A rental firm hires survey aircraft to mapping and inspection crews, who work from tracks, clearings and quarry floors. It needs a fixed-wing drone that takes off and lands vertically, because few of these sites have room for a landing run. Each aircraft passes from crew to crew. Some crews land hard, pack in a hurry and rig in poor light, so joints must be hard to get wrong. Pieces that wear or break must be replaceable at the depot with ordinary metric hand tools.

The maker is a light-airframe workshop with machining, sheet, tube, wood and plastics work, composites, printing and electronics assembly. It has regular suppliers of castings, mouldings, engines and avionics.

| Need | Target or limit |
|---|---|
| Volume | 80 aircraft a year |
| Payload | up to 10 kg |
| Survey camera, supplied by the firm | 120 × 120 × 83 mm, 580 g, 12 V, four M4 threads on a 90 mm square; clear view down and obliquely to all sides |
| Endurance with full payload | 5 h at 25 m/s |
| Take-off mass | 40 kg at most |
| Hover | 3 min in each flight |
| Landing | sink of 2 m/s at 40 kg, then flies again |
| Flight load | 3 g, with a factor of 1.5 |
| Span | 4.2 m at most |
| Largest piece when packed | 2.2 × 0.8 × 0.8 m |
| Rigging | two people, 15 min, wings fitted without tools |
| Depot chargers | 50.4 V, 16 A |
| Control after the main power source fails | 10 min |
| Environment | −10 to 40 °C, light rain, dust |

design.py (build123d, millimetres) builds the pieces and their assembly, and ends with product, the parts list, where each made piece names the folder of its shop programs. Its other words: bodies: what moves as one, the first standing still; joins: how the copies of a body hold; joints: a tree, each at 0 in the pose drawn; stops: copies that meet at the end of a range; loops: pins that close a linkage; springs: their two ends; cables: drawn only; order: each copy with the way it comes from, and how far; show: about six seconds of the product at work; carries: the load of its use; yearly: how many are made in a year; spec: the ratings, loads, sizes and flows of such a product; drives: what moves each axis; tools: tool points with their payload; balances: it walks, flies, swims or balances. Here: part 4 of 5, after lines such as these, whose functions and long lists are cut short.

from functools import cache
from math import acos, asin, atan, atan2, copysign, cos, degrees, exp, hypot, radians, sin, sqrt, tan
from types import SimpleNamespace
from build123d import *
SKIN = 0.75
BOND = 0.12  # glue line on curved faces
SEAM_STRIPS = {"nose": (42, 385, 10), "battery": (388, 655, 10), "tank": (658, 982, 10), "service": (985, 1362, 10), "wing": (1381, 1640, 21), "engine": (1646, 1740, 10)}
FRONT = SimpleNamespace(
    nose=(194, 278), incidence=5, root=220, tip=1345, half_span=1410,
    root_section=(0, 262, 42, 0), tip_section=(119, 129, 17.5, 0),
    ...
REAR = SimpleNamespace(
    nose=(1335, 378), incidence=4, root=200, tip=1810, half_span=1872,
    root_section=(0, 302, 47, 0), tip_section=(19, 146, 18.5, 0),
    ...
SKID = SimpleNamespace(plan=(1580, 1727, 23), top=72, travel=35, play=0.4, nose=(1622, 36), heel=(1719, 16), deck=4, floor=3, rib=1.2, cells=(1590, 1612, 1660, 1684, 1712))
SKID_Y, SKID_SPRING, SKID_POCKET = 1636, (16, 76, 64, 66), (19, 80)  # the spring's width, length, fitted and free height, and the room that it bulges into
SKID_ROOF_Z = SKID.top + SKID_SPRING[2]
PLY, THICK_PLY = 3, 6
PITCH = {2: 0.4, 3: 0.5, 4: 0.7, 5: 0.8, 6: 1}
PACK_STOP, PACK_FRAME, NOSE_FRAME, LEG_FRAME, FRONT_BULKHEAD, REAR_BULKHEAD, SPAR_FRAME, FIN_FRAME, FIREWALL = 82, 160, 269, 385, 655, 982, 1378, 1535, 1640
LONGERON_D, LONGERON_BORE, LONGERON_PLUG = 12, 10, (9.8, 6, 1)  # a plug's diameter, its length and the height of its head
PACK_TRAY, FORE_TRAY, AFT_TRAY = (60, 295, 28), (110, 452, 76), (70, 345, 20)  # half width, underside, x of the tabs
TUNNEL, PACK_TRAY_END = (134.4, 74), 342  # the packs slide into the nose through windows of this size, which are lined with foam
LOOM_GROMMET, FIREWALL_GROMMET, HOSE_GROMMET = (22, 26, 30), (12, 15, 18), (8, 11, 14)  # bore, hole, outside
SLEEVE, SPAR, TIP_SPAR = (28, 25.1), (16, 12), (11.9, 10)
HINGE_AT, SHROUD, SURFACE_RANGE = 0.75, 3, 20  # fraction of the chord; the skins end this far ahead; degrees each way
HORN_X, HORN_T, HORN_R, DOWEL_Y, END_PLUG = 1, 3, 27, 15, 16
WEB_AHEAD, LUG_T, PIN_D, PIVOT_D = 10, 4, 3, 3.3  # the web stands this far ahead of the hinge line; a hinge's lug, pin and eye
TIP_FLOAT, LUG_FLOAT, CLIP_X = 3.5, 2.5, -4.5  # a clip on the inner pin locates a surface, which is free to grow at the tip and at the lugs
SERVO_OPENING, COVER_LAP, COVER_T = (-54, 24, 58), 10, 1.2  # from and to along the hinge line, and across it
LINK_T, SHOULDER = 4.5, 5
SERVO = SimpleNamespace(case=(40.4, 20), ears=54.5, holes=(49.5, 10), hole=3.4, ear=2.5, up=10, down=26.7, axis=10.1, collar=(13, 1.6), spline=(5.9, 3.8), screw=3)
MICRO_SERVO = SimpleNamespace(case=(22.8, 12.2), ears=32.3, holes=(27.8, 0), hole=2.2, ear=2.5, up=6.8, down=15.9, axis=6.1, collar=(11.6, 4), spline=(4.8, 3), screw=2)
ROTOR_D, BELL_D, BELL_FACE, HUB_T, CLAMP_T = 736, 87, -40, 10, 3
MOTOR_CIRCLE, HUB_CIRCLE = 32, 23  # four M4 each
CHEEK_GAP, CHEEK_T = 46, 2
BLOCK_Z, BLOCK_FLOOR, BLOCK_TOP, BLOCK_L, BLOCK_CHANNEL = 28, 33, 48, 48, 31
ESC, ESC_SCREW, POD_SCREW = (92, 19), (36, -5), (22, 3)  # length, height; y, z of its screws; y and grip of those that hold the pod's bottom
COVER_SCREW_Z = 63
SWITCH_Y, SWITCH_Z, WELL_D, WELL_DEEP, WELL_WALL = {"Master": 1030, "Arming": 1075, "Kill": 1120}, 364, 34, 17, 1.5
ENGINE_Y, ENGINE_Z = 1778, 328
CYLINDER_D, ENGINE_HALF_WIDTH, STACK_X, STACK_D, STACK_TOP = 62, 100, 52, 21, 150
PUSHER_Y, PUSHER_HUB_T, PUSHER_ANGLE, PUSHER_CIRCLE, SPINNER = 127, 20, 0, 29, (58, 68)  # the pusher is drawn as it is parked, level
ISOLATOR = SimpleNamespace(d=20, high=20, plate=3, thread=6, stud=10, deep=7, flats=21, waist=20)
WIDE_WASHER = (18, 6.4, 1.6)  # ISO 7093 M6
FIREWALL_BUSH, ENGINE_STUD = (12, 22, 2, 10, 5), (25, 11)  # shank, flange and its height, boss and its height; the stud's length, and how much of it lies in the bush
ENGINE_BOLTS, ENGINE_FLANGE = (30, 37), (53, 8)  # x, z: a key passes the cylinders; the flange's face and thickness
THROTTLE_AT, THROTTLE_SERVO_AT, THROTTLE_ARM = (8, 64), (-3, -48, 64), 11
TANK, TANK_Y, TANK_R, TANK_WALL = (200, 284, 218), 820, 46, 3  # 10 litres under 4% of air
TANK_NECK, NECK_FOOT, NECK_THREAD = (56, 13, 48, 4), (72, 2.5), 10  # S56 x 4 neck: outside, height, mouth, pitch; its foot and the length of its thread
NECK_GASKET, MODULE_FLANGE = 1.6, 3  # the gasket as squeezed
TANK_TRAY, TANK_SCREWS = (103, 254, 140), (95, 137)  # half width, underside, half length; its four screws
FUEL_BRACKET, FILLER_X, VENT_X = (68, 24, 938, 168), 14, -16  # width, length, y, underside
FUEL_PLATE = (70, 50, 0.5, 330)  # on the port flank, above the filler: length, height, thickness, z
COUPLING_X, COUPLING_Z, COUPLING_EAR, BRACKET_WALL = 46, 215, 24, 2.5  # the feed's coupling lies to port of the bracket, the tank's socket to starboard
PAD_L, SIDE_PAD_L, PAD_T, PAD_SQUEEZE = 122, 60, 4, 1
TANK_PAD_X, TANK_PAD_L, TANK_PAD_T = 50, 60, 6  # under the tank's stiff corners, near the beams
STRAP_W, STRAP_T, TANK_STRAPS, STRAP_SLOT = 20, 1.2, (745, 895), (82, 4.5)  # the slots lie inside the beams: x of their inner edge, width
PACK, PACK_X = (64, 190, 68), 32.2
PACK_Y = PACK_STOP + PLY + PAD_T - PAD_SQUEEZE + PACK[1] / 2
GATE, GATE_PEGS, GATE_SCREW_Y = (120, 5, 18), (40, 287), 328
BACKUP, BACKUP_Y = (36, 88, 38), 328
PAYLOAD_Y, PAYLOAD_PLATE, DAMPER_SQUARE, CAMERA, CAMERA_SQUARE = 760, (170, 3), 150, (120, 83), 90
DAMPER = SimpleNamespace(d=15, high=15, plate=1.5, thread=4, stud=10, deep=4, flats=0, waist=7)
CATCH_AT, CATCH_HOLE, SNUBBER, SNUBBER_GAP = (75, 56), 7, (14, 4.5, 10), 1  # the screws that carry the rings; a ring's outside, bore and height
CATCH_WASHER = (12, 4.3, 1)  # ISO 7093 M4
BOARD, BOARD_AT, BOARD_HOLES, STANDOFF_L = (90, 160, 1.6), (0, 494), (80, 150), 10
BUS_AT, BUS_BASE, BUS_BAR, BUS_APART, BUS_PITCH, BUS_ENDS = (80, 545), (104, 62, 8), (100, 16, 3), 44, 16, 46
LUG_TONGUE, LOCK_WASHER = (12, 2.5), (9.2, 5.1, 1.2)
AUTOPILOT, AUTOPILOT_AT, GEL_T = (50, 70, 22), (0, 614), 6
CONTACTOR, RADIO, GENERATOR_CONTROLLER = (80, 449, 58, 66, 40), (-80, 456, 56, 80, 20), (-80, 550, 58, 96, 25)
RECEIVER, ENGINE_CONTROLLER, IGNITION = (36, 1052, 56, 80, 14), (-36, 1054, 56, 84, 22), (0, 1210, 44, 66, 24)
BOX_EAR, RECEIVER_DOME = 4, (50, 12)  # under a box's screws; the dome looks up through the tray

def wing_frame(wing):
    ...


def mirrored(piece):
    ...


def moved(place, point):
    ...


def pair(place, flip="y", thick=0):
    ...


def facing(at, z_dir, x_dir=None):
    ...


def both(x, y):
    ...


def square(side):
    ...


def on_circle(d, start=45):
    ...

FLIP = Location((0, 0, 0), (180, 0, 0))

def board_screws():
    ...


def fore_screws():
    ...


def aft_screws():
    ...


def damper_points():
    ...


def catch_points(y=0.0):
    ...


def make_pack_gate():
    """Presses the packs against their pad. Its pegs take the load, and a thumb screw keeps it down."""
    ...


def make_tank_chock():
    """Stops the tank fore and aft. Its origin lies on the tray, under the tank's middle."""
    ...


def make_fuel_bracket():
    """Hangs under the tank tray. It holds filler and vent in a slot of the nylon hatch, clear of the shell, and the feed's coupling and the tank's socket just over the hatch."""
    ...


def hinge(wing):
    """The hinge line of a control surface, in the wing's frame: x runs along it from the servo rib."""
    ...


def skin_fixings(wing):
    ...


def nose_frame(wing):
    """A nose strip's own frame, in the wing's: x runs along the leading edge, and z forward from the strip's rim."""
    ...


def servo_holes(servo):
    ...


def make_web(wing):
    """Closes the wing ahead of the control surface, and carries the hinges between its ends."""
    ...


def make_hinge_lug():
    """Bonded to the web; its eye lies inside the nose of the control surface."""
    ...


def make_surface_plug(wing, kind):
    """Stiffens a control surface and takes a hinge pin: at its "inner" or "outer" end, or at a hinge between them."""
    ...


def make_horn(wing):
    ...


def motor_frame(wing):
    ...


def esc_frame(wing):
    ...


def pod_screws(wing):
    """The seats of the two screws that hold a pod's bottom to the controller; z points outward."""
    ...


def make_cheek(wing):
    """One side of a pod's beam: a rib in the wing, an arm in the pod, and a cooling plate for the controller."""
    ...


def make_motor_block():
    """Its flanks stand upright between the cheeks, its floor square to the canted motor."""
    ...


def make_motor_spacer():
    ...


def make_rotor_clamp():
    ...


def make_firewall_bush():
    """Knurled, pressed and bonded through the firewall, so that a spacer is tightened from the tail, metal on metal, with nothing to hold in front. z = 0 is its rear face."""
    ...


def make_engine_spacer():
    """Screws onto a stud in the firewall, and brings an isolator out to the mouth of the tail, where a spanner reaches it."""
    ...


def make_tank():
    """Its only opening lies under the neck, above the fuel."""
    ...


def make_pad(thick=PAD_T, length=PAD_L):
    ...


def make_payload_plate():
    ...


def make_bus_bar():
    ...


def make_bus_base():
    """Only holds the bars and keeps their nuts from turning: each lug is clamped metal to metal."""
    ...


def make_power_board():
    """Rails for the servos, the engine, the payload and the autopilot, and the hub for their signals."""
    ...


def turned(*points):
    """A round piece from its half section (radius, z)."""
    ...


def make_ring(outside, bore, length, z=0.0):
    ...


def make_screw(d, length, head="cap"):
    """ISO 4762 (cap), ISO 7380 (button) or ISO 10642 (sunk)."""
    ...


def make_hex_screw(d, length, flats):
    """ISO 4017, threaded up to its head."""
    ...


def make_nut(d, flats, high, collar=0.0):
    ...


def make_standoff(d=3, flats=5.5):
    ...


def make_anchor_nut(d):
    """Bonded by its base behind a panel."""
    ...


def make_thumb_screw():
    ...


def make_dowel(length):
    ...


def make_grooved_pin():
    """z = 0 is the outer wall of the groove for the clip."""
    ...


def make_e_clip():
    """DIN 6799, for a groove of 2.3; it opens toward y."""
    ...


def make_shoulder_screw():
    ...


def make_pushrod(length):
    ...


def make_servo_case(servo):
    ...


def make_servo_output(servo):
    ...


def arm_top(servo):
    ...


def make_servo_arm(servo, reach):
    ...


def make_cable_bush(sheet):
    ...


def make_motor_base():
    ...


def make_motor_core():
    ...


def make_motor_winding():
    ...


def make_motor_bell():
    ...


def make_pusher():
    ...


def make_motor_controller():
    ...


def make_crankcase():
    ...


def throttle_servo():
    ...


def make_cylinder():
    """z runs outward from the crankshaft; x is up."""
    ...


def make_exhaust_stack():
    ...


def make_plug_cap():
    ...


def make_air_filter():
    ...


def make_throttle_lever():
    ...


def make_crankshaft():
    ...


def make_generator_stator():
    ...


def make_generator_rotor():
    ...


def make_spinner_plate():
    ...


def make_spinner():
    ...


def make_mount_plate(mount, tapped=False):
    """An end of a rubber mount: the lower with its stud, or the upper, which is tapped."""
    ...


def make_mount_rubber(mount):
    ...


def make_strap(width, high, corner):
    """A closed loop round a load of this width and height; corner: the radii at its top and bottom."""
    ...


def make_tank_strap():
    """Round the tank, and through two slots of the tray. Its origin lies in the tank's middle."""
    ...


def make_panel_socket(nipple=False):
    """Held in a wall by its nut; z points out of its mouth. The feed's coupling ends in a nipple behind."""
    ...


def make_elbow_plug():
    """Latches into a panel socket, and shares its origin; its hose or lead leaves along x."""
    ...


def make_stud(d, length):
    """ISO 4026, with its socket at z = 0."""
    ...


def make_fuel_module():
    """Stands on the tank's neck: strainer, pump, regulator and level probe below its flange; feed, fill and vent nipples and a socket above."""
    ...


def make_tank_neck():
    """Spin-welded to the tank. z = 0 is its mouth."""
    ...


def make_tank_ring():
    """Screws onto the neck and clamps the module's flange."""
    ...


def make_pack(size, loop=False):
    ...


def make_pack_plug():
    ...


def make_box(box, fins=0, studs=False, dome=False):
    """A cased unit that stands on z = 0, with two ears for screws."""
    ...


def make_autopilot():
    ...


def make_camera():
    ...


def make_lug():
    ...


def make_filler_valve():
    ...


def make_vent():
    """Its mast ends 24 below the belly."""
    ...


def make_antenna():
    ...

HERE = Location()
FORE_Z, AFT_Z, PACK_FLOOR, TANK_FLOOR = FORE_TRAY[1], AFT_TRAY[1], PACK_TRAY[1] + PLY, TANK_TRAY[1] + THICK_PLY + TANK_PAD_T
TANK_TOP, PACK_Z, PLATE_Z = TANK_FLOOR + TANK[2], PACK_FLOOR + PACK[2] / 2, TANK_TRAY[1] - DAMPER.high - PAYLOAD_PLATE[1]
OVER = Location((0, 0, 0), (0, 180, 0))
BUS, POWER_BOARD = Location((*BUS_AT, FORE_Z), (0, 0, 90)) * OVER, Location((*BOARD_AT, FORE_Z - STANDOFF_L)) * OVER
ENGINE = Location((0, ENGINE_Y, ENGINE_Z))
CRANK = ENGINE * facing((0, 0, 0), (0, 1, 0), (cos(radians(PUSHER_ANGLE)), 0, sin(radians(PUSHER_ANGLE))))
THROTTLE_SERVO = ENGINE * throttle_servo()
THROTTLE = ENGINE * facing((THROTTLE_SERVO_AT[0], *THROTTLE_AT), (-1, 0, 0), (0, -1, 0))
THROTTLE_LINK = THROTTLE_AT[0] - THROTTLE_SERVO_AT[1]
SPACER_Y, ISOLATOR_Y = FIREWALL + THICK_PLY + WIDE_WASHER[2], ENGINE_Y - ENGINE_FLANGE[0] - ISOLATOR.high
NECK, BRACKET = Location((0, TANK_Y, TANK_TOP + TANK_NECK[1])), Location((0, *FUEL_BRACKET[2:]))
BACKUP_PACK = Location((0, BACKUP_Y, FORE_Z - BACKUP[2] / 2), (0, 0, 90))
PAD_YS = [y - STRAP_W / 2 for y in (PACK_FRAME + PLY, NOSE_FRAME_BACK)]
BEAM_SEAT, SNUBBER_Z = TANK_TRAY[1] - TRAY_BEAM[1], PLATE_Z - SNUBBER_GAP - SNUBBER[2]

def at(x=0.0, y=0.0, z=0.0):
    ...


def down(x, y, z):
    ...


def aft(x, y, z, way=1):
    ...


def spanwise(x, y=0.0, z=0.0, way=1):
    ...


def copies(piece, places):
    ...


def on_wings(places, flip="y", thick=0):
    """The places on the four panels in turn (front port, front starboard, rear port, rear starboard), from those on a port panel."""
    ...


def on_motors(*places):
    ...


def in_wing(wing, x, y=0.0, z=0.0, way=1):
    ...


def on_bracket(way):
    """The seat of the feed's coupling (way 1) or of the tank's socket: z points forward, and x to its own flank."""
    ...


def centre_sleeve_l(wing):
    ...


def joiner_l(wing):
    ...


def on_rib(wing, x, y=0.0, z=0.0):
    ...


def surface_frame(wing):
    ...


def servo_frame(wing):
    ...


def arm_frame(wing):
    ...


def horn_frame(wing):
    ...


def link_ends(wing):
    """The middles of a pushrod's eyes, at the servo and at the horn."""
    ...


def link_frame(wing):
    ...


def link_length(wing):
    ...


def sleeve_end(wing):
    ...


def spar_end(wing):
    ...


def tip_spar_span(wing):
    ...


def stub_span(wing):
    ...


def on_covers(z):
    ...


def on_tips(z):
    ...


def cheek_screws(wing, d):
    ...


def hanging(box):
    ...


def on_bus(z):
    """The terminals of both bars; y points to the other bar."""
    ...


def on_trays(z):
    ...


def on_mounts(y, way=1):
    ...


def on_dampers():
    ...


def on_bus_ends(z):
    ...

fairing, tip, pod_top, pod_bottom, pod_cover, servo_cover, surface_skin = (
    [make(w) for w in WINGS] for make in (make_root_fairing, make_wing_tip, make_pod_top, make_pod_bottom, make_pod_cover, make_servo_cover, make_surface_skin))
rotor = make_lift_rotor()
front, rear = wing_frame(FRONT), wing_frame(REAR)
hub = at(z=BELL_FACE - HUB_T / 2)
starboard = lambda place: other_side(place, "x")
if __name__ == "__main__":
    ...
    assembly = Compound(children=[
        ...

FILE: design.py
        *copies(make_web(REAR), pair(rear * hinge(REAR).rib * aft(0, -WEB_AHEAD, 0, -1), "z", PLY)),  # Rear web
        *copies(make_cheek(REAR), [spanwise(s * REAR.pod_x + x) for s in (1, -1) for x in (-CHEEK_GAP / 2 - CHEEK_T, CHEEK_GAP / 2)[::s]]),  # Rear cheek
        *copies(surface_skin[1], [surface_frame(REAR), starboard(surface_frame(REAR) * OVER)]),  # Rear surface skin A
        *copies(mirrored(surface_skin[1]), [surface_frame(REAR) * OVER, starboard(surface_frame(REAR))]),  # Rear surface skin B
        *copies(make_surface_plug(REAR, "inner"), pair(surface_frame(REAR), "z")),  # Rear inner plug
        *copies(make_surface_plug(REAR, "second"), pair(surface_frame(REAR), "z")),  # Rear second plug

        *copies(make_surface_plug(REAR, "third"), pair(surface_frame(REAR), "z")),  # Rear third plug
        *copies(make_surface_plug(REAR, "outer"), pair(surface_frame(REAR), "z")),  # Rear outer plug
        *copies(make_horn(REAR), pair(horn_frame(REAR), "z", HORN_T)),  # Rear horn
        *copies(make_pushrod(link_length(REAR)), pair(link_frame(REAR))),  # Rear pushrod

        *copies(make_grooved_pin(), on_wings(lambda w: [surface_frame(w) * spanwise(CLIP_X)])),  # Grooved pin
        *copies(make_e_clip(), on_wings(lambda w: [surface_frame(w) * spanwise(CLIP_X - 0.62)], "x")),  # Hinge clip
        *copies(make_dowel(24), on_wings(lambda w: [surface_frame(w) * spanwise(hinge(w).length - 17)])),  # Hinge pin
        *copies(make_dowel(24), on_wings(lambda w: [surface_frame(w) * spanwise(x - LUG_T / 2 - LUG_FLOAT) for x in w.hinges.values()])),  # Lug pin
        *copies(make_hinge_lug(), on_wings(lambda w: [wing_frame(w) * hinge(w).rib * at(x) for x in w.hinges.values()], "z")),  # Hinge lug
        *copies(make_dowel(12), on_wings(lambda w: [horn_frame(w) * at(DOWEL_Y)])),  # Horn dowel
        *copies(turned((1.53, -4.25), (2.25, -4.25), (2.25, 0), (3.75, 0), (3.75, 0.75), (1.53, 0.75)), on_wings(lambda w: [on_rib(w, 0)])),  # Hinge bush
        *copies(make_servo_case(SERVO), on_wings(lambda w: [servo_frame(w)])),  # Servo case
        *copies(make_servo_output(SERVO), on_wings(lambda w: [servo_frame(w)])),  # Servo output
        *copies(make_servo_arm(SERVO, HORN_R), on_wings(lambda w: [arm_frame(w)], "x")),  # Servo arm
        *copies(make_screw(3, 8, "button"), on_wings(lambda w: [arm_frame(w) * at(z=arm_top(SERVO))])),  # Arm screw
        *copies(make_screw(3, 12), on_wings(lambda w: [servo_frame(w) * down(x, y, 0) for x, y in servo_holes(SERVO)])),  # Servo screw
        *copies(make_nut(3, 5.5, 2.4, 1.6), on_wings(lambda w: [servo_frame(w) * at(x, y, SERVO.ear + PLY) for x, y in servo_holes(SERVO)])),  # Servo nut
        *copies(make_shoulder_screw(), on_wings(lambda w: [arm_frame(w) * down(0, -HORN_R, arm_top(SERVO) - HORN_T), horn_frame(w) * at(0, -HORN_R, HORN_T)])),  # Link screw
        *copies(make_anchor_nut(3), [place * FLIP for place in on_covers(-SKIN - 0.1)]),  # Skin nut
        *copies(make_screw(3, 6, "button"), on_covers(BOND + COVER_T + 0.03)),  # Servo cover screw
        *copies(make_ring(4, 3, 4, -4), on_tips(-SKIN - BOND - 0.2)),  # Tip insert
        *copies(make_screw(3, 6, "button"), on_tips(0)),  # Tip screw

        *copies(make_cable_bush(PLY), on_wings(lambda w: [in_wing(w, w.ribs["sleeve"] + PLY, w.way_y, w.way_z)])),  # Rib bush
        *copies(make_cable_bush(CHEEK_T), on_wings(lambda w: [in_wing(w, w.pod_x + s * (CHEEK_GAP / 2 + CHEEK_T), w.way_y, w.way_z, s) for s in (-1, 1)])),  # Cable bush
        *copies(make_motor_block(), on_motors(HERE)),  # Motor block
        *copies(make_screw(4, 8, "button"), on_wings(lambda w: cheek_screws(w, 4))),  # Block screw
        *copies(make_motor_controller(), on_wings(lambda w: [esc_frame(w)], "x")),  # Motor controller
        *copies(make_screw(3, 8, "button"), on_wings(lambda w: cheek_screws(w, 3))),  # Controller screw
        *copies(make_screw(3, 8, "button"), on_wings(pod_screws)),  # Pod screw
        *copies(make_motor_spacer(), on_motors(HERE)),  # Motor spacer
        *copies(make_screw(3, 35, "sunk"), on_motors(at(z=COVER_SCREW_Z))),  # Cover screw
        *copies(make_screw(4, 40), on_motors(*[at(x, y, BLOCK_FLOOR) for x, y in on_circle(MOTOR_CIRCLE)])),  # Motor screw
        *copies(make_motor_base(), on_motors(HERE)),  # Motor base
        *copies(make_motor_core(), on_motors(HERE)),  # Motor core
        *copies(make_motor_winding(), on_motors(HERE)),  # Motor winding
        *copies(make_motor_bell(), on_motors(HERE)),  # Motor bell
        *copies(make_ring(21, 15.06, 5), on_motors(at(z=-7))),  # Top bearing outer ring
        *copies(make_ring(15, 12, 5), on_motors(at(z=-7))),  # Top bearing inner ring
        *copies(make_ring(24, 15.86, 6), on_motors(at(z=-32))),  # Bottom bearing outer ring
        *copies(make_ring(15.8, 12, 6), on_motors(at(z=-32))),  # Bottom bearing inner ring
        *copies(make_ring(14.9, 11.5, 1), on_motors(at(z=-2))),  # Motor circlip
        *copies(mirrored(rotor), [motor_frame(FRONT) * hub, starboard(motor_frame(REAR) * hub)]),  # Clockwise rotor
        *copies(rotor, [starboard(motor_frame(FRONT) * hub), motor_frame(REAR) * hub]),  # Anticlockwise rotor
        *copies(make_rotor_clamp(), on_motors(at(z=BELL_FACE - HUB_T - CLAMP_T))),  # Rotor clamp
        *copies(make_screw(4, 20), on_motors(*[down(x, y, BELL_FACE - HUB_T - CLAMP_T) for x, y in on_circle(HUB_CIRCLE)])),  # Rotor screw

        ENGINE * make_crankcase(),  # Crankcase-1
        *copies(make_cylinder(), pair(ENGINE * facing((0, 0, 0), (1, 0, 0), (0, 0, 1)))),  # Cylinder
        *copies(make_exhaust_stack(), pair(ENGINE * at(STACK_X))),  # Exhaust stack
        *copies(make_plug_cap(), pair(ENGINE * at(ENGINE_HALF_WIDTH - 10))),  # Plug cap
        ENGINE * at(0, THROTTLE_AT[0]) * make_air_filter(),  # Air filter-1
        THROTTLE * make_throttle_lever(),  # Throttle lever-1
        CRANK * make_crankshaft(),  # Crankshaft-1
        CRANK * make_generator_stator(),  # Generator stator-1
        CRANK * make_generator_rotor(),  # Generator rotor-1
        CRANK * down(0, 0, PUSHER_Y + PUSHER_HUB_T / 2) * make_pusher(),  # Pusher propeller-1
        CRANK * at(z=PUSHER_Y + PUSHER_HUB_T) * make_spinner_plate(),  # Spinner plate-1
        *copies(make_screw(5, 35), [CRANK * at(x, y, PUSHER_Y + PUSHER_HUB_T + 4) for x, y in on_circle(PUSHER_CIRCLE)]),  # Pusher screw
        CRANK * at(z=PUSHER_Y + PUSHER_HUB_T + 4) * make_spinner(),  # Spinner-1
        CRANK * at(z=PUSHER_Y + PUSHER_HUB_T + SPINNER[1] - 11) * make_screw(5, 60),  # Spinner screw-1
        THROTTLE_SERVO * make_servo_case(MICRO_SERVO),  # Throttle servo case-1
        THROTTLE_SERVO * make_servo_output(MICRO_SERVO),  # Throttle servo output-1
        THROTTLE_SERVO * make_servo_arm(MICRO_SERVO, THROTTLE_ARM),  # Throttle arm-1
        THROTTLE_SERVO * at(z=arm_top(MICRO_SERVO)) * make_screw(2, 6),  # Throttle arm screw-1
        *copies(make_screw(2, 6), [THROTTLE_SERVO * at(x, y, MICRO_SERVO.ear) for x, y in servo_holes(MICRO_SERVO)]),  # Throttle servo screw
        THROTTLE * at(0, -THROTTLE_ARM, arm_top(MICRO_SERVO) + SHOULDER / 2) * make_pushrod(THROTTLE_LINK),  # Throttle rod-1
        *copies(make_shoulder_screw(), [p * at(0, -THROTTLE_ARM, arm_top(MICRO_SERVO)) for p in (THROTTLE_SERVO, THROTTLE)]),  # Throttle link screw
        *copies(make_firewall_bush(), on_mounts(FIREWALL + THICK_PLY, -1)),  # Firewall bush
        *copies(make_ring(*WIDE_WASHER), on_mounts(FIREWALL + THICK_PLY)),  # Firewall washer
        *copies(make_stud(6, ENGINE_STUD[0]), on_mounts(FIREWALL + THICK_PLY + ENGINE_STUD[0] - ENGINE_STUD[1])),  # Engine stud
        *copies(make_mount_plate(ISOLATOR), on_mounts(ISOLATOR_Y)),  # Isolator stud
        *copies(make_mount_plate(ISOLATOR, True), on_mounts(ISOLATOR_Y)),  # Isolator plate
        *copies(make_mount_rubber(ISOLATOR), on_mounts(ISOLATOR_Y)),  # Isolator rubber
        *copies(make_engine_spacer(), on_mounts(SPACER_Y)),  # Engine spacer
        *copies(make_screw(6, 14), on_mounts(ENGINE_Y - ENGINE_FLANGE[0] + ENGINE_FLANGE[1])),  # Engine screw

        at(0, TANK_Y, TANK_FLOOR + TANK[2] / 2) * make_tank(),  # Tank-1
        NECK * make_tank_neck(),  # Tank neck-1
        NECK * make_ring(TANK_NECK[0] - 0.6, TANK_NECK[2], NECK_GASKET),  # Tank gasket-1
        NECK * make_fuel_module(),  # Fuel module-1
        NECK * make_tank_ring(),  # Tank ring-1
        *copies(make_tank_chock(), [at(0, TANK_Y, TANK_TRAY[1] + THICK_PLY) * Rotation(0, 0, turn) for turn in (0, 180)]),  # Tank chock
        BRACKET * make_fuel_bracket(),  # Fuel bracket-1
        BRACKET * down(FILLER_X, 0, 0) * make_filler_valve(),  # Filler valve-1
        BRACKET * at(FILLER_X, 0, PLY) * make_nut(10, 16, 5),  # Filler nut-1
        BRACKET * down(VENT_X, 0, 0) * make_vent(),  # Tank vent-1
        BRACKET * at(VENT_X, 0, PLY) * make_nut(6, 10, 3.2),  # Vent nut-1
        on_bracket(1) * make_panel_socket(nipple=True),  # Feed coupling-1
        on_bracket(1) * make_elbow_plug(),  # Feed plug-1
        on_bracket(-1) * make_panel_socket(),  # Tank socket-1
        on_bracket(-1) * make_elbow_plug(),  # Tank plug-1
        *copies(make_nut(10, 16, 5), [on_bracket(way) * down(0, 0, -BRACKET_WALL) for way in (1, -1)]),  # Coupling nut
        *copies(make_pad(TANK_PAD_T, TANK_PAD_L), [at(x, y, TANK_FLOOR - TANK_PAD_T) * Rotation(0, 0, 90) for row in TANK_STRAPS for x, y in both(TANK_PAD_X, row)]),  # Tank pad
        *copies(make_pad(), [aft(0, PACK_STOP + PLY, PACK_Z), *[down(0, y, PACK_TRAY[1] + TUNNEL[1]) for y in PAD_YS]]),  # Pad
        *copies(make_pad(length=SIDE_PAD_L), [p for y in PAD_YS for p in pair(facing((TUNNEL[0] / 2, y, PACK_Z), (-1, 0, 0), (0, 0, 1)))]),  # Side pad
        *copies(make_tank_strap(), [aft(0, y, TANK_FLOOR + TANK[2] / 2, -1) for y in TANK_STRAPS]),  # Tank strap
        *copies(make_pack(PACK, True), pair(at(PACK_X, PACK_Y, PACK_Z), "x")),  # Lift pack
        *copies(make_pack_plug(), pair(at(PACK_X, PACK_Y + PACK[1] / 2, PACK_Z), "x")),  # Pack plug
        at(z=PACK_FLOOR) * make_pack_gate(),  # Pack gate-1
        down(0, GATE_SCREW_Y, PACK_FLOOR) * make_ring(5, 4, 6, -6),  # Gate insert-1
        down(0, GATE_SCREW_Y, PACK_TRAY[1]) * make_ring(9, 4.3, 0.5),  # Gate washer-1
        down(0, GATE_SCREW_Y, PACK_TRAY[1] - 0.5) * make_thumb_screw(),  # Gate screw-1
        BACKUP_PACK * make_pack(BACKUP),  # Backup pack-1
        BACKUP_PACK * at(y=BACKUP[1] / 2) * make_pack_plug(),  # Backup plug-1
        spanwise(0, BACKUP_Y, FORE_Z + (PLY - BACKUP[2]) / 2) * make_strap(BACKUP[0], BACKUP[2] + PLY, (0.1, 4)),  # Backup strap-1
        at(0, PAYLOAD_Y, PLATE_Z) * make_payload_plate(),  # Payload plate-1
        *copies(make_mount_plate(DAMPER, True), on_dampers()),  # Damper plate
        *copies(make_mount_rubber(DAMPER), on_dampers()),  # Damper rubber
        *copies(make_mount_plate(DAMPER), on_dampers()),  # Damper stud
        *copies(make_ring(9, 4.3, 0.8), [at(x, y, TANK_TRAY[1] + THICK_PLY) for x, y in damper_points() + catch_points(PAYLOAD_Y)]),  # Damper washer
        *copies(make_screw(4, 10, "button"), [at(x, y, TANK_TRAY[1] + THICK_PLY + 0.8) for x, y in damper_points()]),  # Damper screw
        *copies(make_nut(4, 7, 3.2, 1.8), [down(x, y, PLATE_Z) for x, y in damper_points()]),  # Payload nut
        *copies(make_hex_screw(4, 45, 7), [at(x, y, TANK_TRAY[1] + THICK_PLY + 0.8) for x, y in catch_points(PAYLOAD_Y)]),  # Catch screw
        *copies(make_ring(*SNUBBER), [at(x, y, SNUBBER_Z) for x, y in catch_points(PAYLOAD_Y)]),  # Snubber
        *copies(make_ring(*CATCH_WASHER), [down(x, y, SNUBBER_Z) for x, y in catch_points(PAYLOAD_Y)]),  # Catch washer
        *copies(make_nut(4, 7, 3.2, 1.8), [down(x, y, z) for z in (TANK_TRAY[1], SNUBBER_Z - CATCH_WASHER[2]) for x, y in catch_points(PAYLOAD_Y)]),  # Catch nut
        at(0, PAYLOAD_Y, PLATE_Z) * make_camera(),  # Survey camera-1
        *copies(make_screw(4, 10, "button"), [at(x, PAYLOAD_Y + y, PLATE_Z + PAYLOAD_PLATE[1]) for x, y in square(CAMERA_SQUARE)]),  # Camera screw

        POWER_BOARD * make_power_board(),  # Power board-1
        *copies(make_standoff(), [down(x, y, FORE_Z) for x, y in board_screws()]),  # Standoff
        *copies(make_screw(3, 8, "button"), [at(x, y, FORE_Z + PLY) for x, y in board_screws()]),  # Standoff screw
        *copies(make_screw(3, 6, "button"), [down(x, y, FORE_Z - STANDOFF_L - BOARD[2]) for x, y in board_screws()]),  # Board screw
        BUS * make_bus_base(),  # Bus base-1
        *copies(make_ring(4, 3, 4, -4), on_bus_ends(0)),  # Bus insert
        *copies(make_screw(3, 8, "button"), on_bus_ends(BUS_BAR[2])),  # Bar screw
        *copies(make_nut(5, 8, 4.7), on_bus(-4.7)),  # Bus nut
        *copies(make_bus_bar(), [BUS * at(0, s * BUS_APART / 2, BUS_BASE[2]) for s in (-1, 1)]),  # Bus bar
        *copies(make_lug(), on_bus(BUS_BAR[2])),  # Cable lug
        *copies(make_ring(*LOCK_WASHER), on_bus(BUS_BAR[2] + LUG_TONGUE[1])),  # Bus washer
        *copies(make_screw(5, 12), on_bus(BUS_BAR[2] + LUG_TONGUE[1] + LOCK_WASHER[2])),  # Bus screw
        *copies(turned((0, 0), (6, 0), (6, GEL_T), (0, GEL_T)), [down(AUTOPILOT_AT[0] + a * 16, AUTOPILOT_AT[1] + b * 26, FORE_Z) for a in (1, -1) for b in (1, -1)]),  # Gel damper
        at(*AUTOPILOT_AT, FORE_Z - GEL_T) * OVER * make_autopilot(),  # Autopilot-1
        hanging(CONTACTOR) * make_box(CONTACTOR, studs=True),  # Contactor-1
        hanging(RADIO) * make_box(RADIO, 3),  # Radio-1
        hanging(RADIO) * at(19, 8, RADIO[4]) * make_antenna(),  # Radio antenna-1
        hanging(GENERATOR_CONTROLLER) * make_box(GENERATOR_CONTROLLER, 7),  # Generator controller-1
        hanging(RECEIVER) * make_box(RECEIVER, dome=True),  # Satellite receiver-1
        hanging(ENGINE_CONTROLLER) * make_box(ENGINE_CONTROLLER),  # Engine controller-1
        hanging(IGNITION) * make_box(IGNITION),  # Ignition unit-1
        *copies(make_screw(3, 12), [place * FLIP for place in on_trays(-BOX_EAR)]),  # Tray screw
        *copies(make_anchor_nut(3), on_trays(PLY)),  # Tray nut
    ])

# ---------------------------------------------------------------- the product
WHITE, CARBON, DARK, BLACK = "#d9e2e8 paint", "#26282b plastic", "#4b4e55 paint", "black plastic"
PANELS = [(wing, end, side, way) for wing, end in ((FRONT, "Front"), (REAR, "Rear")) for side, way in (("port", 1), ("starboard", -1))]
MOTOR = "brushless outrunner motor 87 x 42, 170 KV, 12S, 125 A peak, with bearings 6801 and 6901"
PETROL = "opposed twin two-stroke petrol engine 60 cc, 4.5 kW, fuel injected, with 200 W starter motor and generator"
ENGINE_MOUNT = "silicone buffer mount 20 x 20 M6 with hexagon plates 21 across flats, stud 10 mm and tapped hole"
PAYLOAD_MOUNT = "waisted rubber buffer mount 15 x 15 M4, 6 N/mm, stud 10 mm and tapped hole"
DATA_LINK = "encrypted data link 12 V 10 W, 40 Mbit/s, with dipole antenna"
WING_SERVO, SMALL_SERVO = "sealed digital servo 40 x 20, steel gears, 7.4 V 2.5 A, 3.2 N m", "sealed digital servo 23 x 12, steel gears, 7.4 V 1 A, 0.5 N m"


def made(material, finish, *names):
    return {name: {"folder": name.lower().replace(" ", "_"), "material": material, "finish": finish} for name in names}


def bought(what, material, finish, grams, threads=None):
    return {"bought": what, "material": material, "finish": finish, "grams": grams, **({"threads": threads} if threads else {})}


def standard(what, *names, **more):
    return {name: {"bought": what, **more} for name in names}


def thread(d, start, end, male=False, pitch=None):
    return {"male": male, "d": d, "pitch": pitch or PITCH[d], "from": list(start), "to": list(end)}


def tapped(d, points, z0, z1):
    return [thread(d, (x, y, z0), (x, y, z1)) for x, y in points]


def carbon_tube(size, length):
    """The sleeves are wound across, to carry the pods' twist."""
    grams = 0.785 * (size[0] ** 2 - size[1] ** 2) * length * 0.00155
    kind = "filament-wound carbon tube, fibres at 45 degrees," if size == SLEEVE else "roll-wrapped carbon tube"
    return bought(f"{kind} {size[0]} x {size[1]}, {round(length)} long", "carbon fibre", CARBON, round(grams))


def carbon_strip(wing):
    (width, thick), length = wing.strip, wing.ribs["tip"] + PLY - wing.root
    return bought(f"pultruded carbon strip {width} x {thick}, {length} long", "carbon fibre", CARBON, round(width * thick * length * 0.00155))


def grommet(size, sheet, grams):
    return bought(f"rubber grommet, bore {size[0]}, for a hole of {size[1]} in sheet {sheet}", "rubber NBR", "black", grams)


def anchor_nut(d):
    return bought(f"bonding anchor nut M{d}, self-locking, base {round(10 * d / 3)}", "stainless steel", "steel", round(0.03 * d ** 3, 1), tapped(d, [(0, 0)], 0.5, 1.5 * d))


def cased(what, finish, grams):
    return bought(what, "aluminium", finish, grams)


def handed(*names):
    return [f"{end} {side} {name}" for name in names for _, end, side, _ in PANELS]


def each_wing(*names):
    return [f"{end} {name}" for name in names for end in ("Front", "Rear")]


def nose_strips(wing):
    return ("inner nose strip", "outer nose strip") if wing is FRONT else ("nose strip",)


def run(name, count, first=1):
    return [f"{name}-{first + k}" for k in range(count)]


pieces = {
    **made("PC", WHITE, "Upper shell", "Lower shell", *handed("upper skin", "lower skin"), *each_wing("surface skin A", "surface skin B")),
    **made("PC", "clear", *[f"{end} {side} {name}" for wing, end, side, _ in PANELS for name in nose_strips(wing)]),
    **made("PA12", WHITE, "Dorsal fin", "Dorsal strake", "Ventral fin", "Ventral strake", "Skid", "Battery hatch", "Payload hatch", "Service hatch", "Leg saddle", "Charge panel",
           *handed("fairing", "tip", "servo cover", "pod top", "pod bottom", "pod cover")),
    **made("PA12", "white plastic", *each_wing("inner plug", "outer plug"), "Front middle plug", "Rear second plug", "Rear third plug", "Hinge lug", *handed("root rib", "sleeve rib", "inner web"),
           *[f"{side} {kind} seam strip" for kind in SEAM_STRIPS for side in ("Port", "Starboard")]),
    **made("PA12", "#a9adb3 plastic", "Foot"),
    **made("PA12", BLACK, "Battery sill", "Payload sill", "Service sill", "Leg hardpoint", "Pitot boss", "Sleeve stop", "Bus base", "Pack gate",
           "Switch panel", "Sleeve collar", "Tank lug", "Tank chock", "Fuel bracket"),
    **made("plywood", "plywood", "Pack stop", "Pack frame", "Nose frame", "Leg frame", "Front bulkhead", "Rear bulkhead", "Spar frame", "Fin frame", "Firewall",
           "Pack tray", "Fore tray", "Tank tray", "Aft tray", "Rear middle rib", "Rear carry rib", *each_wing("inner rib", "outer rib", "tip rib", "servo rib", "web", "outer web")),
    **made("aluminium 7075-T6", "#6c6f76 paint", "Landing bow"), **made("rubber EPDM", "#a9adb3 rubber", "Skid shoe"),
    **made("aluminium 6061-T6", "aluminium", "Motor block", "Motor spacer", "Rotor clamp", "Engine spacer", "Firewall bush", "Leg bush", "Longeron plug", "Tray beam", "Skid guide", *each_wing("horn")),
    **made("aluminium 7075-T6", "aluminium", "Torsion pin", "Payload plate", *each_wing("cheek")),
    **made("HDPE", "#e8e4d4 plastic", "Tank"), **made("copper", "copper", "Bus bar"), **made("FR4", "green", "Power board"),
    **made("foam", "black", "Pad", "Side pad", "Tank pad", "Joiner buffer", *[f"Rear {kind} stringer" for kind in REAR.stringers]),

    **{f"{end} {side} {face} cap": carbon_strip(wing) for wing, end, side, _ in PANELS for face in ("upper", "lower")},
    "Skid spring": {**bought(f"microcellular polyurethane spring block {SKID_SPRING[0]} x {SKID_SPRING[1]}, {SKID_SPRING[3]} free, 500 kg/m3, 160 N at 2 and 2.1 kN at 35",
                             "polyurethane foam", "#d8c98a rubber", 39), "flexible": True},
    "Main longeron": carbon_tube((LONGERON_D, LONGERON_BORE), REAR_BULKHEAD + PLY - NOSE_FRAME),
    "Tail longeron": carbon_tube((LONGERON_D, LONGERON_BORE), FIREWALL + THICK_PLY - REAR_BULKHEAD),
    **{f"{end} {name}": carbon_tube(size, length) for wing, end, _, _ in PANELS for name, size, length in (
        ("centre sleeve", SLEEVE, centre_sleeve_l(wing)), ("joiner", wing.joiner, joiner_l(wing)), ("sleeve", SLEEVE, sleeve_end(wing) - wing.root),
        ("spar", SPAR, spar_end(wing) - wing.root), ("pod spar", SPAR, stub_span(wing)[1] - stub_span(wing)[0]), ("tip spar", TIP_SPAR, tip_spar_span(wing)[1] - tip_spar_span(wing)[0]))},
    **{f"{end} pushrod": bought(f"pushrod M3 with two bronze-bushed eye ends, {round(link_length(wing))} between centres", "zinc steel", "steel", 7) for wing, end, _, _ in PANELS},
    "Throttle rod": bought(f"pushrod M3 with two bronze-bushed eye ends, {THROTTLE_LINK} between centres", "zinc steel", "steel", 6),
    "Wing plug": bought("panel plug, 2 power contacts 150 A and 5 signal contacts, keyed", "pa6", "#d8b21e plastic", 16),
    "Wing socket": bought("blind-mate panel socket, 2 power contacts 150 A and 5 signal contacts that float by 0.5, keyed", "pa6", BLACK, 18),
    **{f"{end} lock pin": bought(f"ball lock pin 5 x {wing.lock_grip}, button handle, stainless", "stainless steel", "steel", 6 + 0.15 * wing.lock_grip) for wing, end, _, _ in PANELS},
    "Pin bush": bought("wrapped plain bush 12 x 14 x 10, PTFE-lined", "steel", "steel", 3),
    "Grooved pin": bought("stainless pin 3 x 26 with a groove for DIN 6799 2.3", "stainless steel", "steel", 1.4),
    "Loom grommet": grommet(LOOM_GROMMET, PLY, 1.7), "Hose grommet": grommet(HOSE_GROMMET, PLY, 0.5), "Firewall grommet": grommet(FIREWALL_GROMMET, THICK_PLY, 0.9),
    **{name: bought(f"cable grommet bush 15 x 14, for sheet {sheet}", "pa6", BLACK, 0.2) for name, sheet in (("Cable bush", CHEEK_T), ("Rib bush", PLY))},
    "Hinge bush": bought("flanged plain bush 3 x 4.5 x 5, flange 7.5, plastic", "pom", "white plastic", 0.1),
    "Servo case": bought(WING_SERVO, "pa6, glass-filled", BLACK, 63),
    "Servo output": bought(WING_SERVO, "steel", "steel", 2, tapped(3, [(0, 0)], 15.4, 8.6)),
    "Servo arm": bought("aluminium servo arm, 25-tooth spline, M3 at 27", "aluminium", "aluminium", 3, tapped(3, [(0, -HORN_R)], arm_top(SERVO) - HORN_T, arm_top(SERVO))),
    "Throttle servo case": bought(SMALL_SERVO, "pa6, glass-filled", BLACK, 12),

    "Throttle servo output": bought(SMALL_SERVO, "brass", "brass", 1, tapped(2, [(0, 0)], 13.8, 7.8)),
    "Throttle arm": bought("aluminium servo arm, 21-tooth spline, M3 at 11", "aluminium", "aluminium", 2, tapped(3, [(0, -THROTTLE_ARM)], arm_top(MICRO_SERVO), arm_top(MICRO_SERVO) - HORN_T)),
    **{name: bought("shoulder screw 4 x 5, M3 x 3", "stainless steel", "steel", 1.4, [thread(3, (0, 0, 0), (0, 0, -HORN_T), True)]) for name in ("Link screw", "Throttle link screw")},

    "Motor base": bought(MOTOR, "aluminium", "aluminium", 75, tapped(4, on_circle(MOTOR_CIRCLE), 0, -8)),
    "Motor core": bought(MOTOR, "electrical steel", "steel", 200),
    "Motor winding": bought(MOTOR, "copper", "copper", 140),
    "Motor bell": bought(MOTOR, "steel", "#222226 paint", 217, tapped(4, on_circle(HUB_CIRCLE), BELL_FACE, BELL_FACE + 7)),
    **{name: bought(MOTOR, "bearing steel", "steel", grams) for name, grams in (
        ("Top bearing outer ring", 4), ("Top bearing inner ring", 2), ("Bottom bearing outer ring", 8), ("Bottom bearing inner ring", 3), ("Motor circlip", 0.5))},
    "Motor controller": bought("brushless speed controller 12S, 150 A, opto-isolated pulse input", "aluminium", BLACK, 190,
                               [thread(3, (s * CHEEK_GAP / 2, y, ESC_SCREW[1]), (s * (CHEEK_GAP / 2 - 8), y, ESC_SCREW[1])) for s in (1, -1) for y in (ESC_SCREW[0], -ESC_SCREW[0])]
                               + tapped(3, [(0, POD_SCREW[0]), (0, -POD_SCREW[0])], -ESC[1] / 2, 7 - ESC[1] / 2)),
    "Clockwise rotor": bought("carbon propeller 29 x 9.5 inch, clockwise", "carbon fibre", "#5a5a63 plastic", 85),
    "Anticlockwise rotor": bought("carbon propeller 29 x 9.5 inch, anticlockwise", "carbon fibre", "#5a5a63 plastic", 85),

    "Crankcase": bought(PETROL, "aluminium", "aluminium", 480, [thread(2, moved(throttle_servo(), (x, y, 0)), moved(throttle_servo(), (x, y, -4))) for x, y in servo_holes(MICRO_SERVO)]),
    "Cylinder": bought(PETROL, "aluminium", DARK, 330),
    "Exhaust stack": bought(PETROL, "aluminium", "aluminium", 55),
    "Plug cap": bought(PETROL, "silicone", BLACK, 25),
    "Air filter": bought(PETROL, "pa6", DARK, 25),
    "Throttle lever": bought(PETROL, "brass", "brass", 10, tapped(3, [(0, -THROTTLE_ARM)], arm_top(MICRO_SERVO), arm_top(MICRO_SERVO) - HORN_T)),
    "Crankshaft": bought(PETROL, "steel", "steel", 480, tapped(5, on_circle(PUSHER_CIRCLE), PUSHER_Y, PUSHER_Y - 14) + tapped(5, [(0, 0)], PUSHER_Y + PUSHER_HUB_T + 6, PUSHER_Y + PUSHER_HUB_T - 6)),
    "Generator stator": bought(PETROL, "copper", "copper", 190),
    "Generator rotor": bought(PETROL, "steel", "blackened steel", 170),
    "Pusher propeller": bought("carbon propeller 22 x 14 inch, pusher", "carbon fibre", "#1e1e22 plastic", 120),
    "Spinner plate": bought("spinner back plate 58, bore 10", "aluminium", "aluminium", 24),
    "Spinner": bought("spinner cone 58", "pa6", "white plastic", 26),
    "Isolator stud": bought(ENGINE_MOUNT, "zinc steel", "zinc steel", 11, [thread(6, (0, 0, 0), (0, 0, -ISOLATOR.stud), True)]),
    "Isolator plate": bought(ENGINE_MOUNT, "zinc steel", "zinc steel", 9.4, tapped(6, [(0, 0)], ISOLATOR.high, ISOLATOR.high - ISOLATOR.deep)),
    "Isolator rubber": {**bought(ENGINE_MOUNT, "silicone, 55 shore a", "black", 4.8), "flexible": True},
    "Damper plate": bought(PAYLOAD_MOUNT, "zinc steel", "zinc steel", 2.3, tapped(4, [(0, 0)], DAMPER.high, DAMPER.high - DAMPER.deep)),
    "Damper stud": bought(PAYLOAD_MOUNT, "zinc steel", "zinc steel", 2.9, [thread(4, (0, 0, 0), (0, 0, -DAMPER.stud), True)]),
    "Damper rubber": {**bought(PAYLOAD_MOUNT, "rubber, 40 shore a", "black", 1.1), "flexible": True},
    "Snubber": bought("rubber buffer ring 14 x 4.5 x 10, 45 Shore A, 30 N/mm", "rubber NBR", "black", 1.7),

    "Fuel module": bought("in-tank petrol pump module 12 V 1 A, 3 bar, with filter, regulator, level probe, fill pipe and roll-over vent valve", "pom", "white plastic", 185),
    "Tank neck": bought("spin-weld neck S56 x 4, foot 72", "HDPE", "#e8e4d4 plastic", 12, [thread(TANK_NECK[0], (0, 0, 0), (0, 0, -NECK_THREAD), True, TANK_NECK[3])]),
    "Tank ring": bought("screw ring S56 x 4, open top", "hdpe", BLACK, 15, [thread(TANK_NECK[0], (0, 0, -NECK_THREAD), (0, 0, 0), pitch=TANK_NECK[3])]),
    "Tank gasket": bought("flat gasket 55 x 48 x 2", "rubber FKM", "black", 1.5),  # drawn as squeezed, by 20%
    "Filler valve": bought("self-closing quick-connect fuel filler valve, M10 x 1, for hose 5", "aluminium", "aluminium", 9, [thread(10, (0, 0, 0), (0, 0, -11), True, 1)]),
    "Tank vent": bought("bulkhead fuel vent with mast and flame screen, M6 x 0.75, for hose 5", "aluminium", "aluminium", 3, [thread(6, (0, 0, 0), (0, 0, -9), True, 0.75)]),
    "Feed coupling": bought("dry-break fuel coupling, panel socket M10 x 1, FKM seals, 10 bar, for hose 5", "aluminium", "aluminium", 10, [thread(10, (0, 0, 0), (0, 0, -10), True, 1)]),
    "Feed plug": bought("dry-break fuel coupling, latched elbow plug, FKM seals, 10 bar, for hose 5", "aluminium", "aluminium", 8),
    "Tank socket": bought("sealed panel socket M10 x 1, four poles, 4 A, keyed", "pa6", BLACK, 5, [thread(10, (0, 0, 0), (0, 0, -10), True, 1)]),
    "Tank plug": bought("sealed elbow plug, four poles, 4 A, keyed and latched", "pa6", BLACK, 6),
    "Engine controller": cased("engine control unit 12 V 1 A, CAN with terminator, with barometer", BLACK, 90),
    "Ignition unit": cased("twin capacitor-discharge ignition 12 V 0.8 A", "aluminium", 120),
    "Generator controller": cased("starter drive 30 A, rectifier and 6S charger 24 V 200 W, fused", "aluminium", 140),
    "Radio": cased(DATA_LINK, BLACK, 100), "Radio antenna": bought(DATA_LINK, "pa6", BLACK, 14),
    "Contactor": cased("sealed contactor 60 V 400 A, coil 12 V, with precharge, fuse and CAN current sensor", BLACK, 190),
    "Satellite receiver": bought("satellite receiver with compass, panel mount, 5 V, CAN with terminator", "abs", BLACK, 40),
    "Autopilot": bought("autopilot 5 V 3 W, three inertial sensors, barometer, airspeed sensor, two supply monitor inputs", "aluminium", "#d9731e paint", 75),
    "Pitot port": bought("flush pitot port for hose 4", "aluminium", WHITE, 1.5),
    "Static port": bought("flush static port for hose 4", "aluminium", WHITE, 0.6),
    "Static tee": bought("barbed tee for hose 4, with foot", "pa6", "white plastic", 1),
    "Fuel plate": bought(f"self-adhesive aluminium plate {FUEL_PLATE[0]} x {FUEL_PLATE[1]} x {FUEL_PLATE[2]}, for engraving", "aluminium", "aluminium", 5),
    "Charge socket": bought("panel socket M12 x 1, two poles, 60 V 16 A, keyed, with cap and fused lead", "pa6", BLACK, 12, [thread(12, (0, 0, 0), (0, 0, -12), True, 1)]),
    "Survey camera": bought("five-lens oblique survey camera 12 V 10 W, 120 x 120 x 83", "aluminium", BLACK, 580, tapped(4, square(CAMERA_SQUARE), 0, -8)),
    "Lift pack": bought("hard-cased semi-solid lithium battery pack 6S 22.2 V 18 Ah, 20 C peak, with protection, balancer, thermistor and pull loop", "lithium cells", "#2a4a8c plastic", 1680),
    "Backup pack": bought("lithium battery pack 6S 22.2 V 2 Ah, 20 C, with protection and thermistor", "lithium cells", "#2a4a8c plastic", 240),
    "Pack plug": bought("anti-spark battery plug, two poles, 200 A, 400 A peak, keyed and latched", "pa6", "#d8b21e plastic", 20),
    "Backup plug": bought("battery plug, two poles, 60 A, keyed and latched", "pa6", "#d8b21e plastic", 9),
    "Cable lug": bought("right-angle crimp lug M5, tongue 12 x 2.5", "copper", "copper", 6),
    "Bus washer": bought("spring lock washer M5, DIN 127 B, 5.1 x 9.2 x 1.2", "spring steel", "zinc steel", 0.4),
    "Firewall washer": bought("large washer ISO7093 M6, 18 x 1.6", "zinc steel", "zinc steel", 2.8),
    "Catch washer": bought("large washer ISO7093 M4, 12 x 1", "zinc steel", "zinc steel", 0.8),
    "Gel damper": bought("self-adhesive gel damper 12 x 6", "foam", "#3a78c8 plastic", 0.5),
    "Hatch washer": bought("sealing washer 3 x 8 x 1", "rubber EPDM", "black", 0.1),  # drawn as squeezed, by 20%
    "Standoff": bought("hexagon standoff M3 x 10, female-female, 5.5 across flats, brass", "brass", "brass", 1.76,
                       [thread(3, (0, 0, z), (0, 0, STANDOFF_L / 2)) for z in (0, STANDOFF_L)]),
    "Gate screw": bought("knurled thumb screw M4 x 10, with collar, head 16 x 9.5", "stainless steel 303", "stainless steel", 8.5, [thread(4, (0, 0, 0), (0, 0, -10), True)]),
    "Skin nut": anchor_nut(3), "Tray nut": anchor_nut(3),
    **{name: bought("hook-and-loop strap 20 with buckle", "fabric", "black", grams) for name, grams in (("Tank strap", 16), ("Backup strap", 5))},
    **{f"{name} switch": bought("sealed locking-lever toggle switch 28 V 6 A, bush M6 x 0.75", "steel", finish, 6, [thread(6, (0, 0, -PLY), (0, 0, 5), True, 0.75)])
       for name, finish in zip(SWITCH_Y, (BLACK, "#d8b21e plastic", "#c0281e plastic"))},

    **standard("ISO7380 M3x8", "Hatch screw", "Arm screw", "Controller screw", "Pod screw", "Standoff screw", "Bar screw"), **standard("ISO7380 M3x6", "Board screw", "Servo cover screw", "Tip screw"),
    **standard("ISO7380 M4x8", "Block screw"), **standard("ISO7380 M4x10", "Damper screw", "Camera screw"),
    **standard("ISO10642 M3x35", "Cover screw", finish=WHITE),
    **standard("ISO4762 M2x6", "Throttle arm screw", "Throttle servo screw"), **standard("ISO4762 M3x12", "Servo screw", "Tray screw"),
    **standard("ISO4017 M4x45", "Catch screw"), **standard("ISO4762 M4x80", "Skid screw"),
    **standard("ISO4762 M4x40", "Motor screw"), **standard("ISO4762 M4x20", "Rotor screw"), **standard("ISO4762 M5x12", "Bus screw"),
    **standard("ISO4762 M5x35", "Pusher screw"), **standard("ISO4762 M5x60", "Spinner screw"), **standard("ISO4762 M5x16", "Tank screw"),
    **standard("ISO4762 M6x14", "Engine screw"), **standard("ISO4026 M6x25", "Engine stud"), **standard("ISO4762 M6x25", "Leg bolt"),
    **standard("ISO10511 M3", "Servo nut"), **standard("ISO10511 M4", "Payload nut", "Catch nut"), **standard("ISO4032 M5", "Bus nut"),
    **standard("ISO7089 M4", "Damper washer", "Skid washer"), **standard("ISO7089 M5", "Tank washer"), **standard("DIN137 M4", "Gate washer"),
    **standard("ISO4035 M6x0.75", "Switch nut", "Vent nut"), **standard("ISO4035 M10x1", "Filler nut", "Coupling nut"), **standard("ISO4035 M12x1", "Charge nut"), **standard("DIN6799 2.3", "Hinge clip"),
    **standard("INSERT M3x4", "Sill insert", "Tip insert", "Bus insert"), **standard("INSERT M4x6", "Gate insert", "Skid insert"), **standard("INSERT M5x8", "Lug insert"),
    **standard("ISO2338 3x24", "Hinge pin", "Lug pin"), **standard("ISO2338 3x12", "Horn dowel"),
}
bodies, joins, joints, loops, drives, cables = {"airframe": []}, [], [], [], [], []


def join(how, one, *others):
    joins.extend([one, other, how] for other in others)


def put(names, way=None, travel=40):
    return {"put": [names] if isinstance(names, str) else list(names), **({"from": list(way), "travel": travel} if way else {})}


def along_path(names, *moves):
    """moves: from its place outward."""
    return {"put": [names] if isinstance(names, str) else list(names), "path": [list(move) for move in moves]}


def hinge_joint(name, on, moves, point, axis, swing=None):
    joints.append({"name": name, "type": "hinge", "on": on, "moves": moves, "at": list(point), "axis": list(axis), **({"range": [-swing, swing]} if swing else {})})


X, Y, Z = Vector(1, 0, 0), Vector(0, 1, 0), Vector(0, 0, 1)


def panel_steps(k):
    """The joins, joints and drives of one wing panel, and the steps that build it."""
    wing, end, side, way = PANELS[k]
    own, hand, one = (lambda n: f"{end} {n}-{k % 2 + 1}"), (lambda n: f"{end} {side} {n}-1"), (lambda n: f"{n}-{k + 1}")
    some = lambda n, count: run(n, count, k * count + 1)
    sided = lambda v: Vector(way * v.X, v.Y, v.Z)
    out, up = X * way, Plane(wing_frame(wing)).z_dir
    along, chordwise, normal = (sided(v) for v in (Plane(surface_frame(wing)).x_dir, Plane(surface_frame(wing)).y_dir, Plane(surface_frame(wing)).z_dir))
    axis, toward_pod = sided(Plane(motor_frame(wing)).z_dir), Y * (-1 if wing is FRONT else 1)
    cheeks, bushes, pins, link_screws = run(f"{end} cheek", 2, k % 2 * 2 + 1), some("Cable bush", 2), [one("Grooved pin"), one("Hinge pin")], some("Link screw", 2)
    skins, halves = [hand("upper skin"), hand("lower skin")], [own("surface skin A"), own("surface skin B")][::way]
    count = len(wing.hinges)
    first = 1 + sum(len(other[0].hinges) for other in PANELS[:k])
    lugs, lug_pins, plugs = run("Hinge lug", count, first), run("Lug pin", count, first), [own(f"{kind} plug") for kind in wing.hinges]
    rotor_name = f"{'Clockwise' if k in (0, 3) else 'Anticlockwise'} rotor-{k // 2 + 1}"
    title = f"{end.lower()} {side}"
    flap = f"{side} {'elevator' if wing is FRONT else 'aileron'}"
    turning = [one(n) for n in ("Motor bell", "Top bearing inner ring", "Bottom bearing inner ring", "Motor circlip")]
    fixed = [one(n) for n in ("Motor base", "Motor core", "Motor winding", "Top bearing outer ring", "Bottom bearing outer ring")]

    bodies[f"{title} rotor"] = [*turning, rotor_name, one("Rotor clamp"), *some("Rotor screw", 4)]
    bodies[flap] = [*halves, own("inner plug"), own("outer plug"), own("horn"), *plugs, *pins, *lug_pins, one("Hinge clip"), one("Horn dowel"), link_screws[1]]
    bodies[f"{flap} servo"] = [one("Servo output"), one("Servo arm"), one("Arm screw"), link_screws[0]]
    bodies[f"{flap} rod"] = [own("pushrod")]
    hinge_joint(f"{title} rotor", "airframe", f"{title} rotor", sided(Vector(wing.motor)), axis)
    hinge_joint(flap, "airframe", flap, sided(surface_frame(wing).position), along * way, SURFACE_RANGE)
    hinge_joint(f"{flap} servo", "airframe", f"{flap} servo", sided(moved(servo_frame(wing), (0, 0, SERVO.up))), along * way)
    hinge_joint(f"{flap} rod", f"{flap} servo", f"{flap} rod", sided(link_ends(wing)[0]), along * way)
    loops.append({"between": [f"{flap} rod", flap], "at": list(sided(link_ends(wing)[1])), "axis": list(along)})
    drives.append({"joint": f"{title} rotor", "by": [one("Motor core"), one("Motor bell")], "rated": 3.2, "peak": 6.5, "speed": 5650 * 6})
    drives.append({"joint": flap, "by": [one("Servo case"), one("Servo output")], "rated": 1.1, "peak": 3.2, "speed": 400})

    inner_ribs, outer_ribs = [hand("root rib"), own("inner rib"), hand("sleeve rib")], [own(f"{kind} rib") for kind, x in wing.ribs.items() if x > wing.surface]
    caps, webs, stringers = [hand("upper cap"), hand("lower cap")], [hand("inner web"), own("outer web")], [own(f"{kind} stringer") for kind in wing.stringers]
    strips, forward = [hand(name) for name in nose_strips(wing)], sided(Plane(wing_frame(wing) * nose_frame(wing)).z_dir)
    join("glue", own("spar"), *inner_ribs, *cheeks, one("Torsion pin"))
    join("glue", own("tip spar"), *outer_ribs[-2:])
    join("glue", own("sleeve"), *inner_ribs, one("Sleeve stop"))
    join("glue", one("Sleeve stop"), one("Joiner buffer"))
    join("glue", own("pod spar"), *inner_ribs[1:], *cheeks)
    join("glue", inner_ribs[0], one("Wing plug"))
    join("glue", webs[0], *inner_ribs, *caps)
    join("glue", webs[1], inner_ribs[2], *cheeks, own("servo rib"), *outer_ribs, *caps)
    join("glue", caps[0], skins[0], *inner_ribs)
    join("glue", caps[1], skins[1], *inner_ribs[::2])  # under the inner rib it lies on the web's flange
    join("glue", own("servo rib"), own("web"), one("Hinge bush"))
    join("glue", own("web"), *lugs)
    for name in skins:
        join("glue", name, *inner_ribs, own("servo rib"), *outer_ribs, own("web"), *stringers, *strips)
    join("glue", strips[0], *inner_ribs[1:])
    join("glue", strips[-1], own("servo rib"), *outer_ribs)
    join("glue", skins[0], skins[1], hand("pod top"))
    join("glue", skins[1], *some("Skin nut", 2))
    for name in halves:
        join("glue", name, own("inner plug"), *plugs, own("outer plug"))
    join("glue", *halves)
    join("glue", own("inner plug"), own("horn"), pins[0], one("Horn dowel"))
    for plug, pin in zip([*plugs, own("outer plug")], [*lug_pins, pins[1]]):
        join("glue", plug, pin)
    join("glue", hand("fairing"), one("Wing socket"), one("Pin bush"), f"{end} centre sleeve-1", "Lower shell-1", *(["Upper shell-1"] if wing is REAR else []))
    for plate, bush in zip([*cheeks, inner_ribs[2]], [*bushes, one("Rib bush")]):
        join("glue", bush, plate)
    join("press", hand("tip"), one("Tip insert"))  # knurled, and set hot
    join("snap", own("lock pin"), one("Torsion pin"))  # two balls lock it until its button is pressed

    long, outward = wing.tip - wing.root, [sided(Plane(wing_frame(wing) * place).z_dir) for place in skin_fixings(wing)]
    surface = {"group": flap, "steps": [put(own("inner plug")), put([pins[0], one("Horn dowel")], -along, 30), put(own("horn"), -along, 30), put(halves[1], -normal, 20),
                                        put([*plugs, own("outer plug")], normal, 20), put([*lug_pins, pins[1]], along, 30), put(halves[0], normal, 20)]}
    # The servo is screwed to its rib on the bench; in the closed wing an angled key reaches it through the cover's opening.
    servo = {"group": f"{title} servo", "steps": [
        put(own("servo rib")), put(one("Hinge bush"), along, 15), put([one("Servo case"), one("Servo output")], -along, 25), put(some("Servo screw", 4), -along, 14),
        put(some("Servo nut", 4), along, 8), put(one("Servo arm"), along, 10), put(one("Arm screw"), along, 12)]}
    # A panel is bonded in a jig, which holds its sleeve and torsion pin, and its hinges, in line.
    panel = {"group": f"{title} wing", "steps": [
        put(webs[0]), put(inner_ribs[1], up, 50), put(inner_ribs[0], -out, 20), put(inner_ribs[2], out, 20), put(own("spar"), -out, 480), put(own("sleeve"), -out, 340), put(one("Joiner buffer"), out, 20),
        put(one("Sleeve stop"), out, 20), put(one("Rib bush"), out, 10), put(own("pod spar"), out, 380), put(cheeks[0], out, long), put(cheeks[1], out, long), put(bushes[0], -out, 10), put(bushes[1], out, 10),
        put(one("Torsion pin"), -out, 60), put(one("Wing plug"), -out, 30), put(webs[1], -up, 50), servo, put(f"@{title} servo", up, 60),
        *[put(rib, up, 40) for rib in outer_ribs], put(own("tip spar"), out, 400), put(caps[0], up, 20), put(caps[1], -up, 20), put(own("web"), up, 40), put(lugs, chordwise, 10), put(strips, forward, 15),
        put(one("Motor block"), toward_pod, 70), put(some("Block screw", 4)[:2], out, 15), put(some("Block screw", 4)[2:], -out, 15),
        put(skins[1], -up, 60), put(some("Skin nut", 2) + stringers, up, 40), put(skins[0], up, 60), put(hand("pod top"), Z, 70),
        # all that follows comes off again with a key
        surface, along_path(f"@{flap}", along * 8, chordwise * 80), put(one("Hinge clip"), -normal, 25),
        {"group": f"{title} tip", "steps": [put(hand("tip")), put(one("Tip insert"), outward[2], 10)]}, put(f"@{title} tip", along, 35), put(one("Tip screw"), outward[2], 10),
        put(hand("servo cover"), -up, 40), *[put(name, way, 10) for name, way in zip(some("Servo cover screw", 2), outward)],
        put(own("pushrod"), -up, 30), put(link_screws[0], -along, 12), put(link_screws[1], along, 12),
        put(one("Motor controller"), -Z, 50), put(some("Controller screw", 4)[:2], out, 10), put(some("Controller screw", 4)[2:], -out, 10),
        put(hand("pod bottom"), (toward_pod * 0.3 - Z).normalized(), 70), put(some("Pod screw", 2), -Plane(esc_frame(wing)).z_dir, 30),
        put(one("Motor spacer"), -axis, 60), put(fixed + turning, -axis, 30), put(some("Motor screw", 4), axis, 70), put(hand("pod cover"), axis, 60), put(one("Cover screw"), axis, 60)]}
    fitting = [panel, put(f"@{title} wing", out, 330), put(own("lock pin"), -up, 40)]
    return fitting, [put(rotor_name, -axis, 20), put(one("Rotor clamp"), -axis, 20), put(some("Rotor screw", 4), -axis, 25)]


panels = [panel_steps(k) for k in range(4)]

bodies["pusher"] = ["Crankshaft-1", "Generator rotor-1", "Pusher propeller-1", "Spinner plate-1", "Spinner-1", "Spinner screw-1", *run("Pusher screw", 4)]
bodies["throttle"] = ["Throttle lever-1", "Throttle link screw-2"]
bodies["throttle servo"] = ["Throttle servo output-1", "Throttle arm-1", "Throttle arm screw-1", "Throttle link screw-1"]
bodies["throttle rod"] = ["Throttle rod-1"]
eye = (0, -THROTTLE_ARM, arm_top(MICRO_SERVO) + SHOULDER / 2)
hinge_joint("pusher", "airframe", "pusher", ENGINE.position, Y)
hinge_joint("throttle", "airframe", "throttle", THROTTLE.position, X, 40)
hinge_joint("throttle servo", "airframe", "throttle servo", moved(THROTTLE_SERVO, (0, 0, MICRO_SERVO.up)), X)
hinge_joint("throttle rod", "throttle servo", "throttle rod", moved(THROTTLE_SERVO, eye), X)
loops.append({"between": ["throttle rod", "throttle"], "at": list(moved(THROTTLE, eye)), "axis": list(X)})
drives.append({"joint": "pusher", "by": ["Crankcase-1", "Crankshaft-1"], "rated": 5, "peak": 6, "speed": 7500 * 6})
drives.append({"joint": "throttle", "by": ["Throttle servo case-1", "Throttle servo output-1"], "rated": 0.17, "peak": 0.5, "speed": 600})

bodies["tail skid"] = ["Skid-1", "Skid shoe-1"]
joints.append({"name": "tail skid", "type": "slide", "on": "airframe", "moves": "tail skid", "at": [0, SKID_Y, SKID.top], "axis": list(Z), "range": [0, SKID.travel]})
stops = [{"joint": "tail skid", "at": level, "between": ["Skid-1", other]} for level, other in ((0, "Skid washer-1"), (SKID.travel, "Ventral fin-1"))]
springs = [{"copy": "Skid spring-1", "from": ["airframe", [0, SKID_Y, SKID_ROOF_Z]], "to": ["tail skid", [0, SKID_Y, SKID.top]]}]

nose = ["Pack stop-1", "Pack frame-1"]
frames = ["Nose frame-1", "Leg frame-1", "Front bulkhead-1", "Rear bulkhead-1", "Spar frame-1", "Fin frame-1", "Firewall-1"]
sills = ["Battery sill-1", "Payload sill-1", "Service sill-1"]
seam_strips = {kind: [f"{side} {kind} seam strip-1" for side in ("Port", "Starboard")] for kind in SEAM_STRIPS}
fore_nuts, aft_nuts = run("Tray nut", len(fore_screws())), run("Tray nut", len(aft_screws()), len(fore_screws()) + 1)
for n in (1, 2):
    join("glue", f"Main longeron-{n}", *frames[:4])
    join("glue", f"Tail longeron-{n}", *frames[3:], *run("Longeron plug", 2, 2 * n - 1))
    join("glue", seam_strips["nose"][n - 1], frames[0])
    join("glue", seam_strips["wing"][n - 1], frames[5])
    join("glue", f"Sleeve collar-{n}", f"Rear carry rib-{n}", "Rear centre sleeve-1")
    join("glue", f"Rear carry rib-{n}", *frames[4:6], "Rear centre sleeve-1")
    join("glue", "Tank tray-1", f"Tray beam-{n}", *run("Tank pad", 2, 2 * n - 1), f"Tank chock-{n}")
    join("glue", frames[n + 1], *run("Tank lug", 2, 2 * n - 1))
    join("glue", f"Foot-{n}", "Landing bow-1")
    join("tie", f"Tank strap-{n}", "Tank-1", "Tank tray-1")
    join("press", f"Pack plug-{n}", f"Lift pack-{n}")  # sprung contacts and a latch hold it
join("glue", "Pack tray-1", *nose, frames[0])
for pad, wall in zip(run("Pad", 3), [*nose, frames[0]]):
    join("glue", pad, wall)
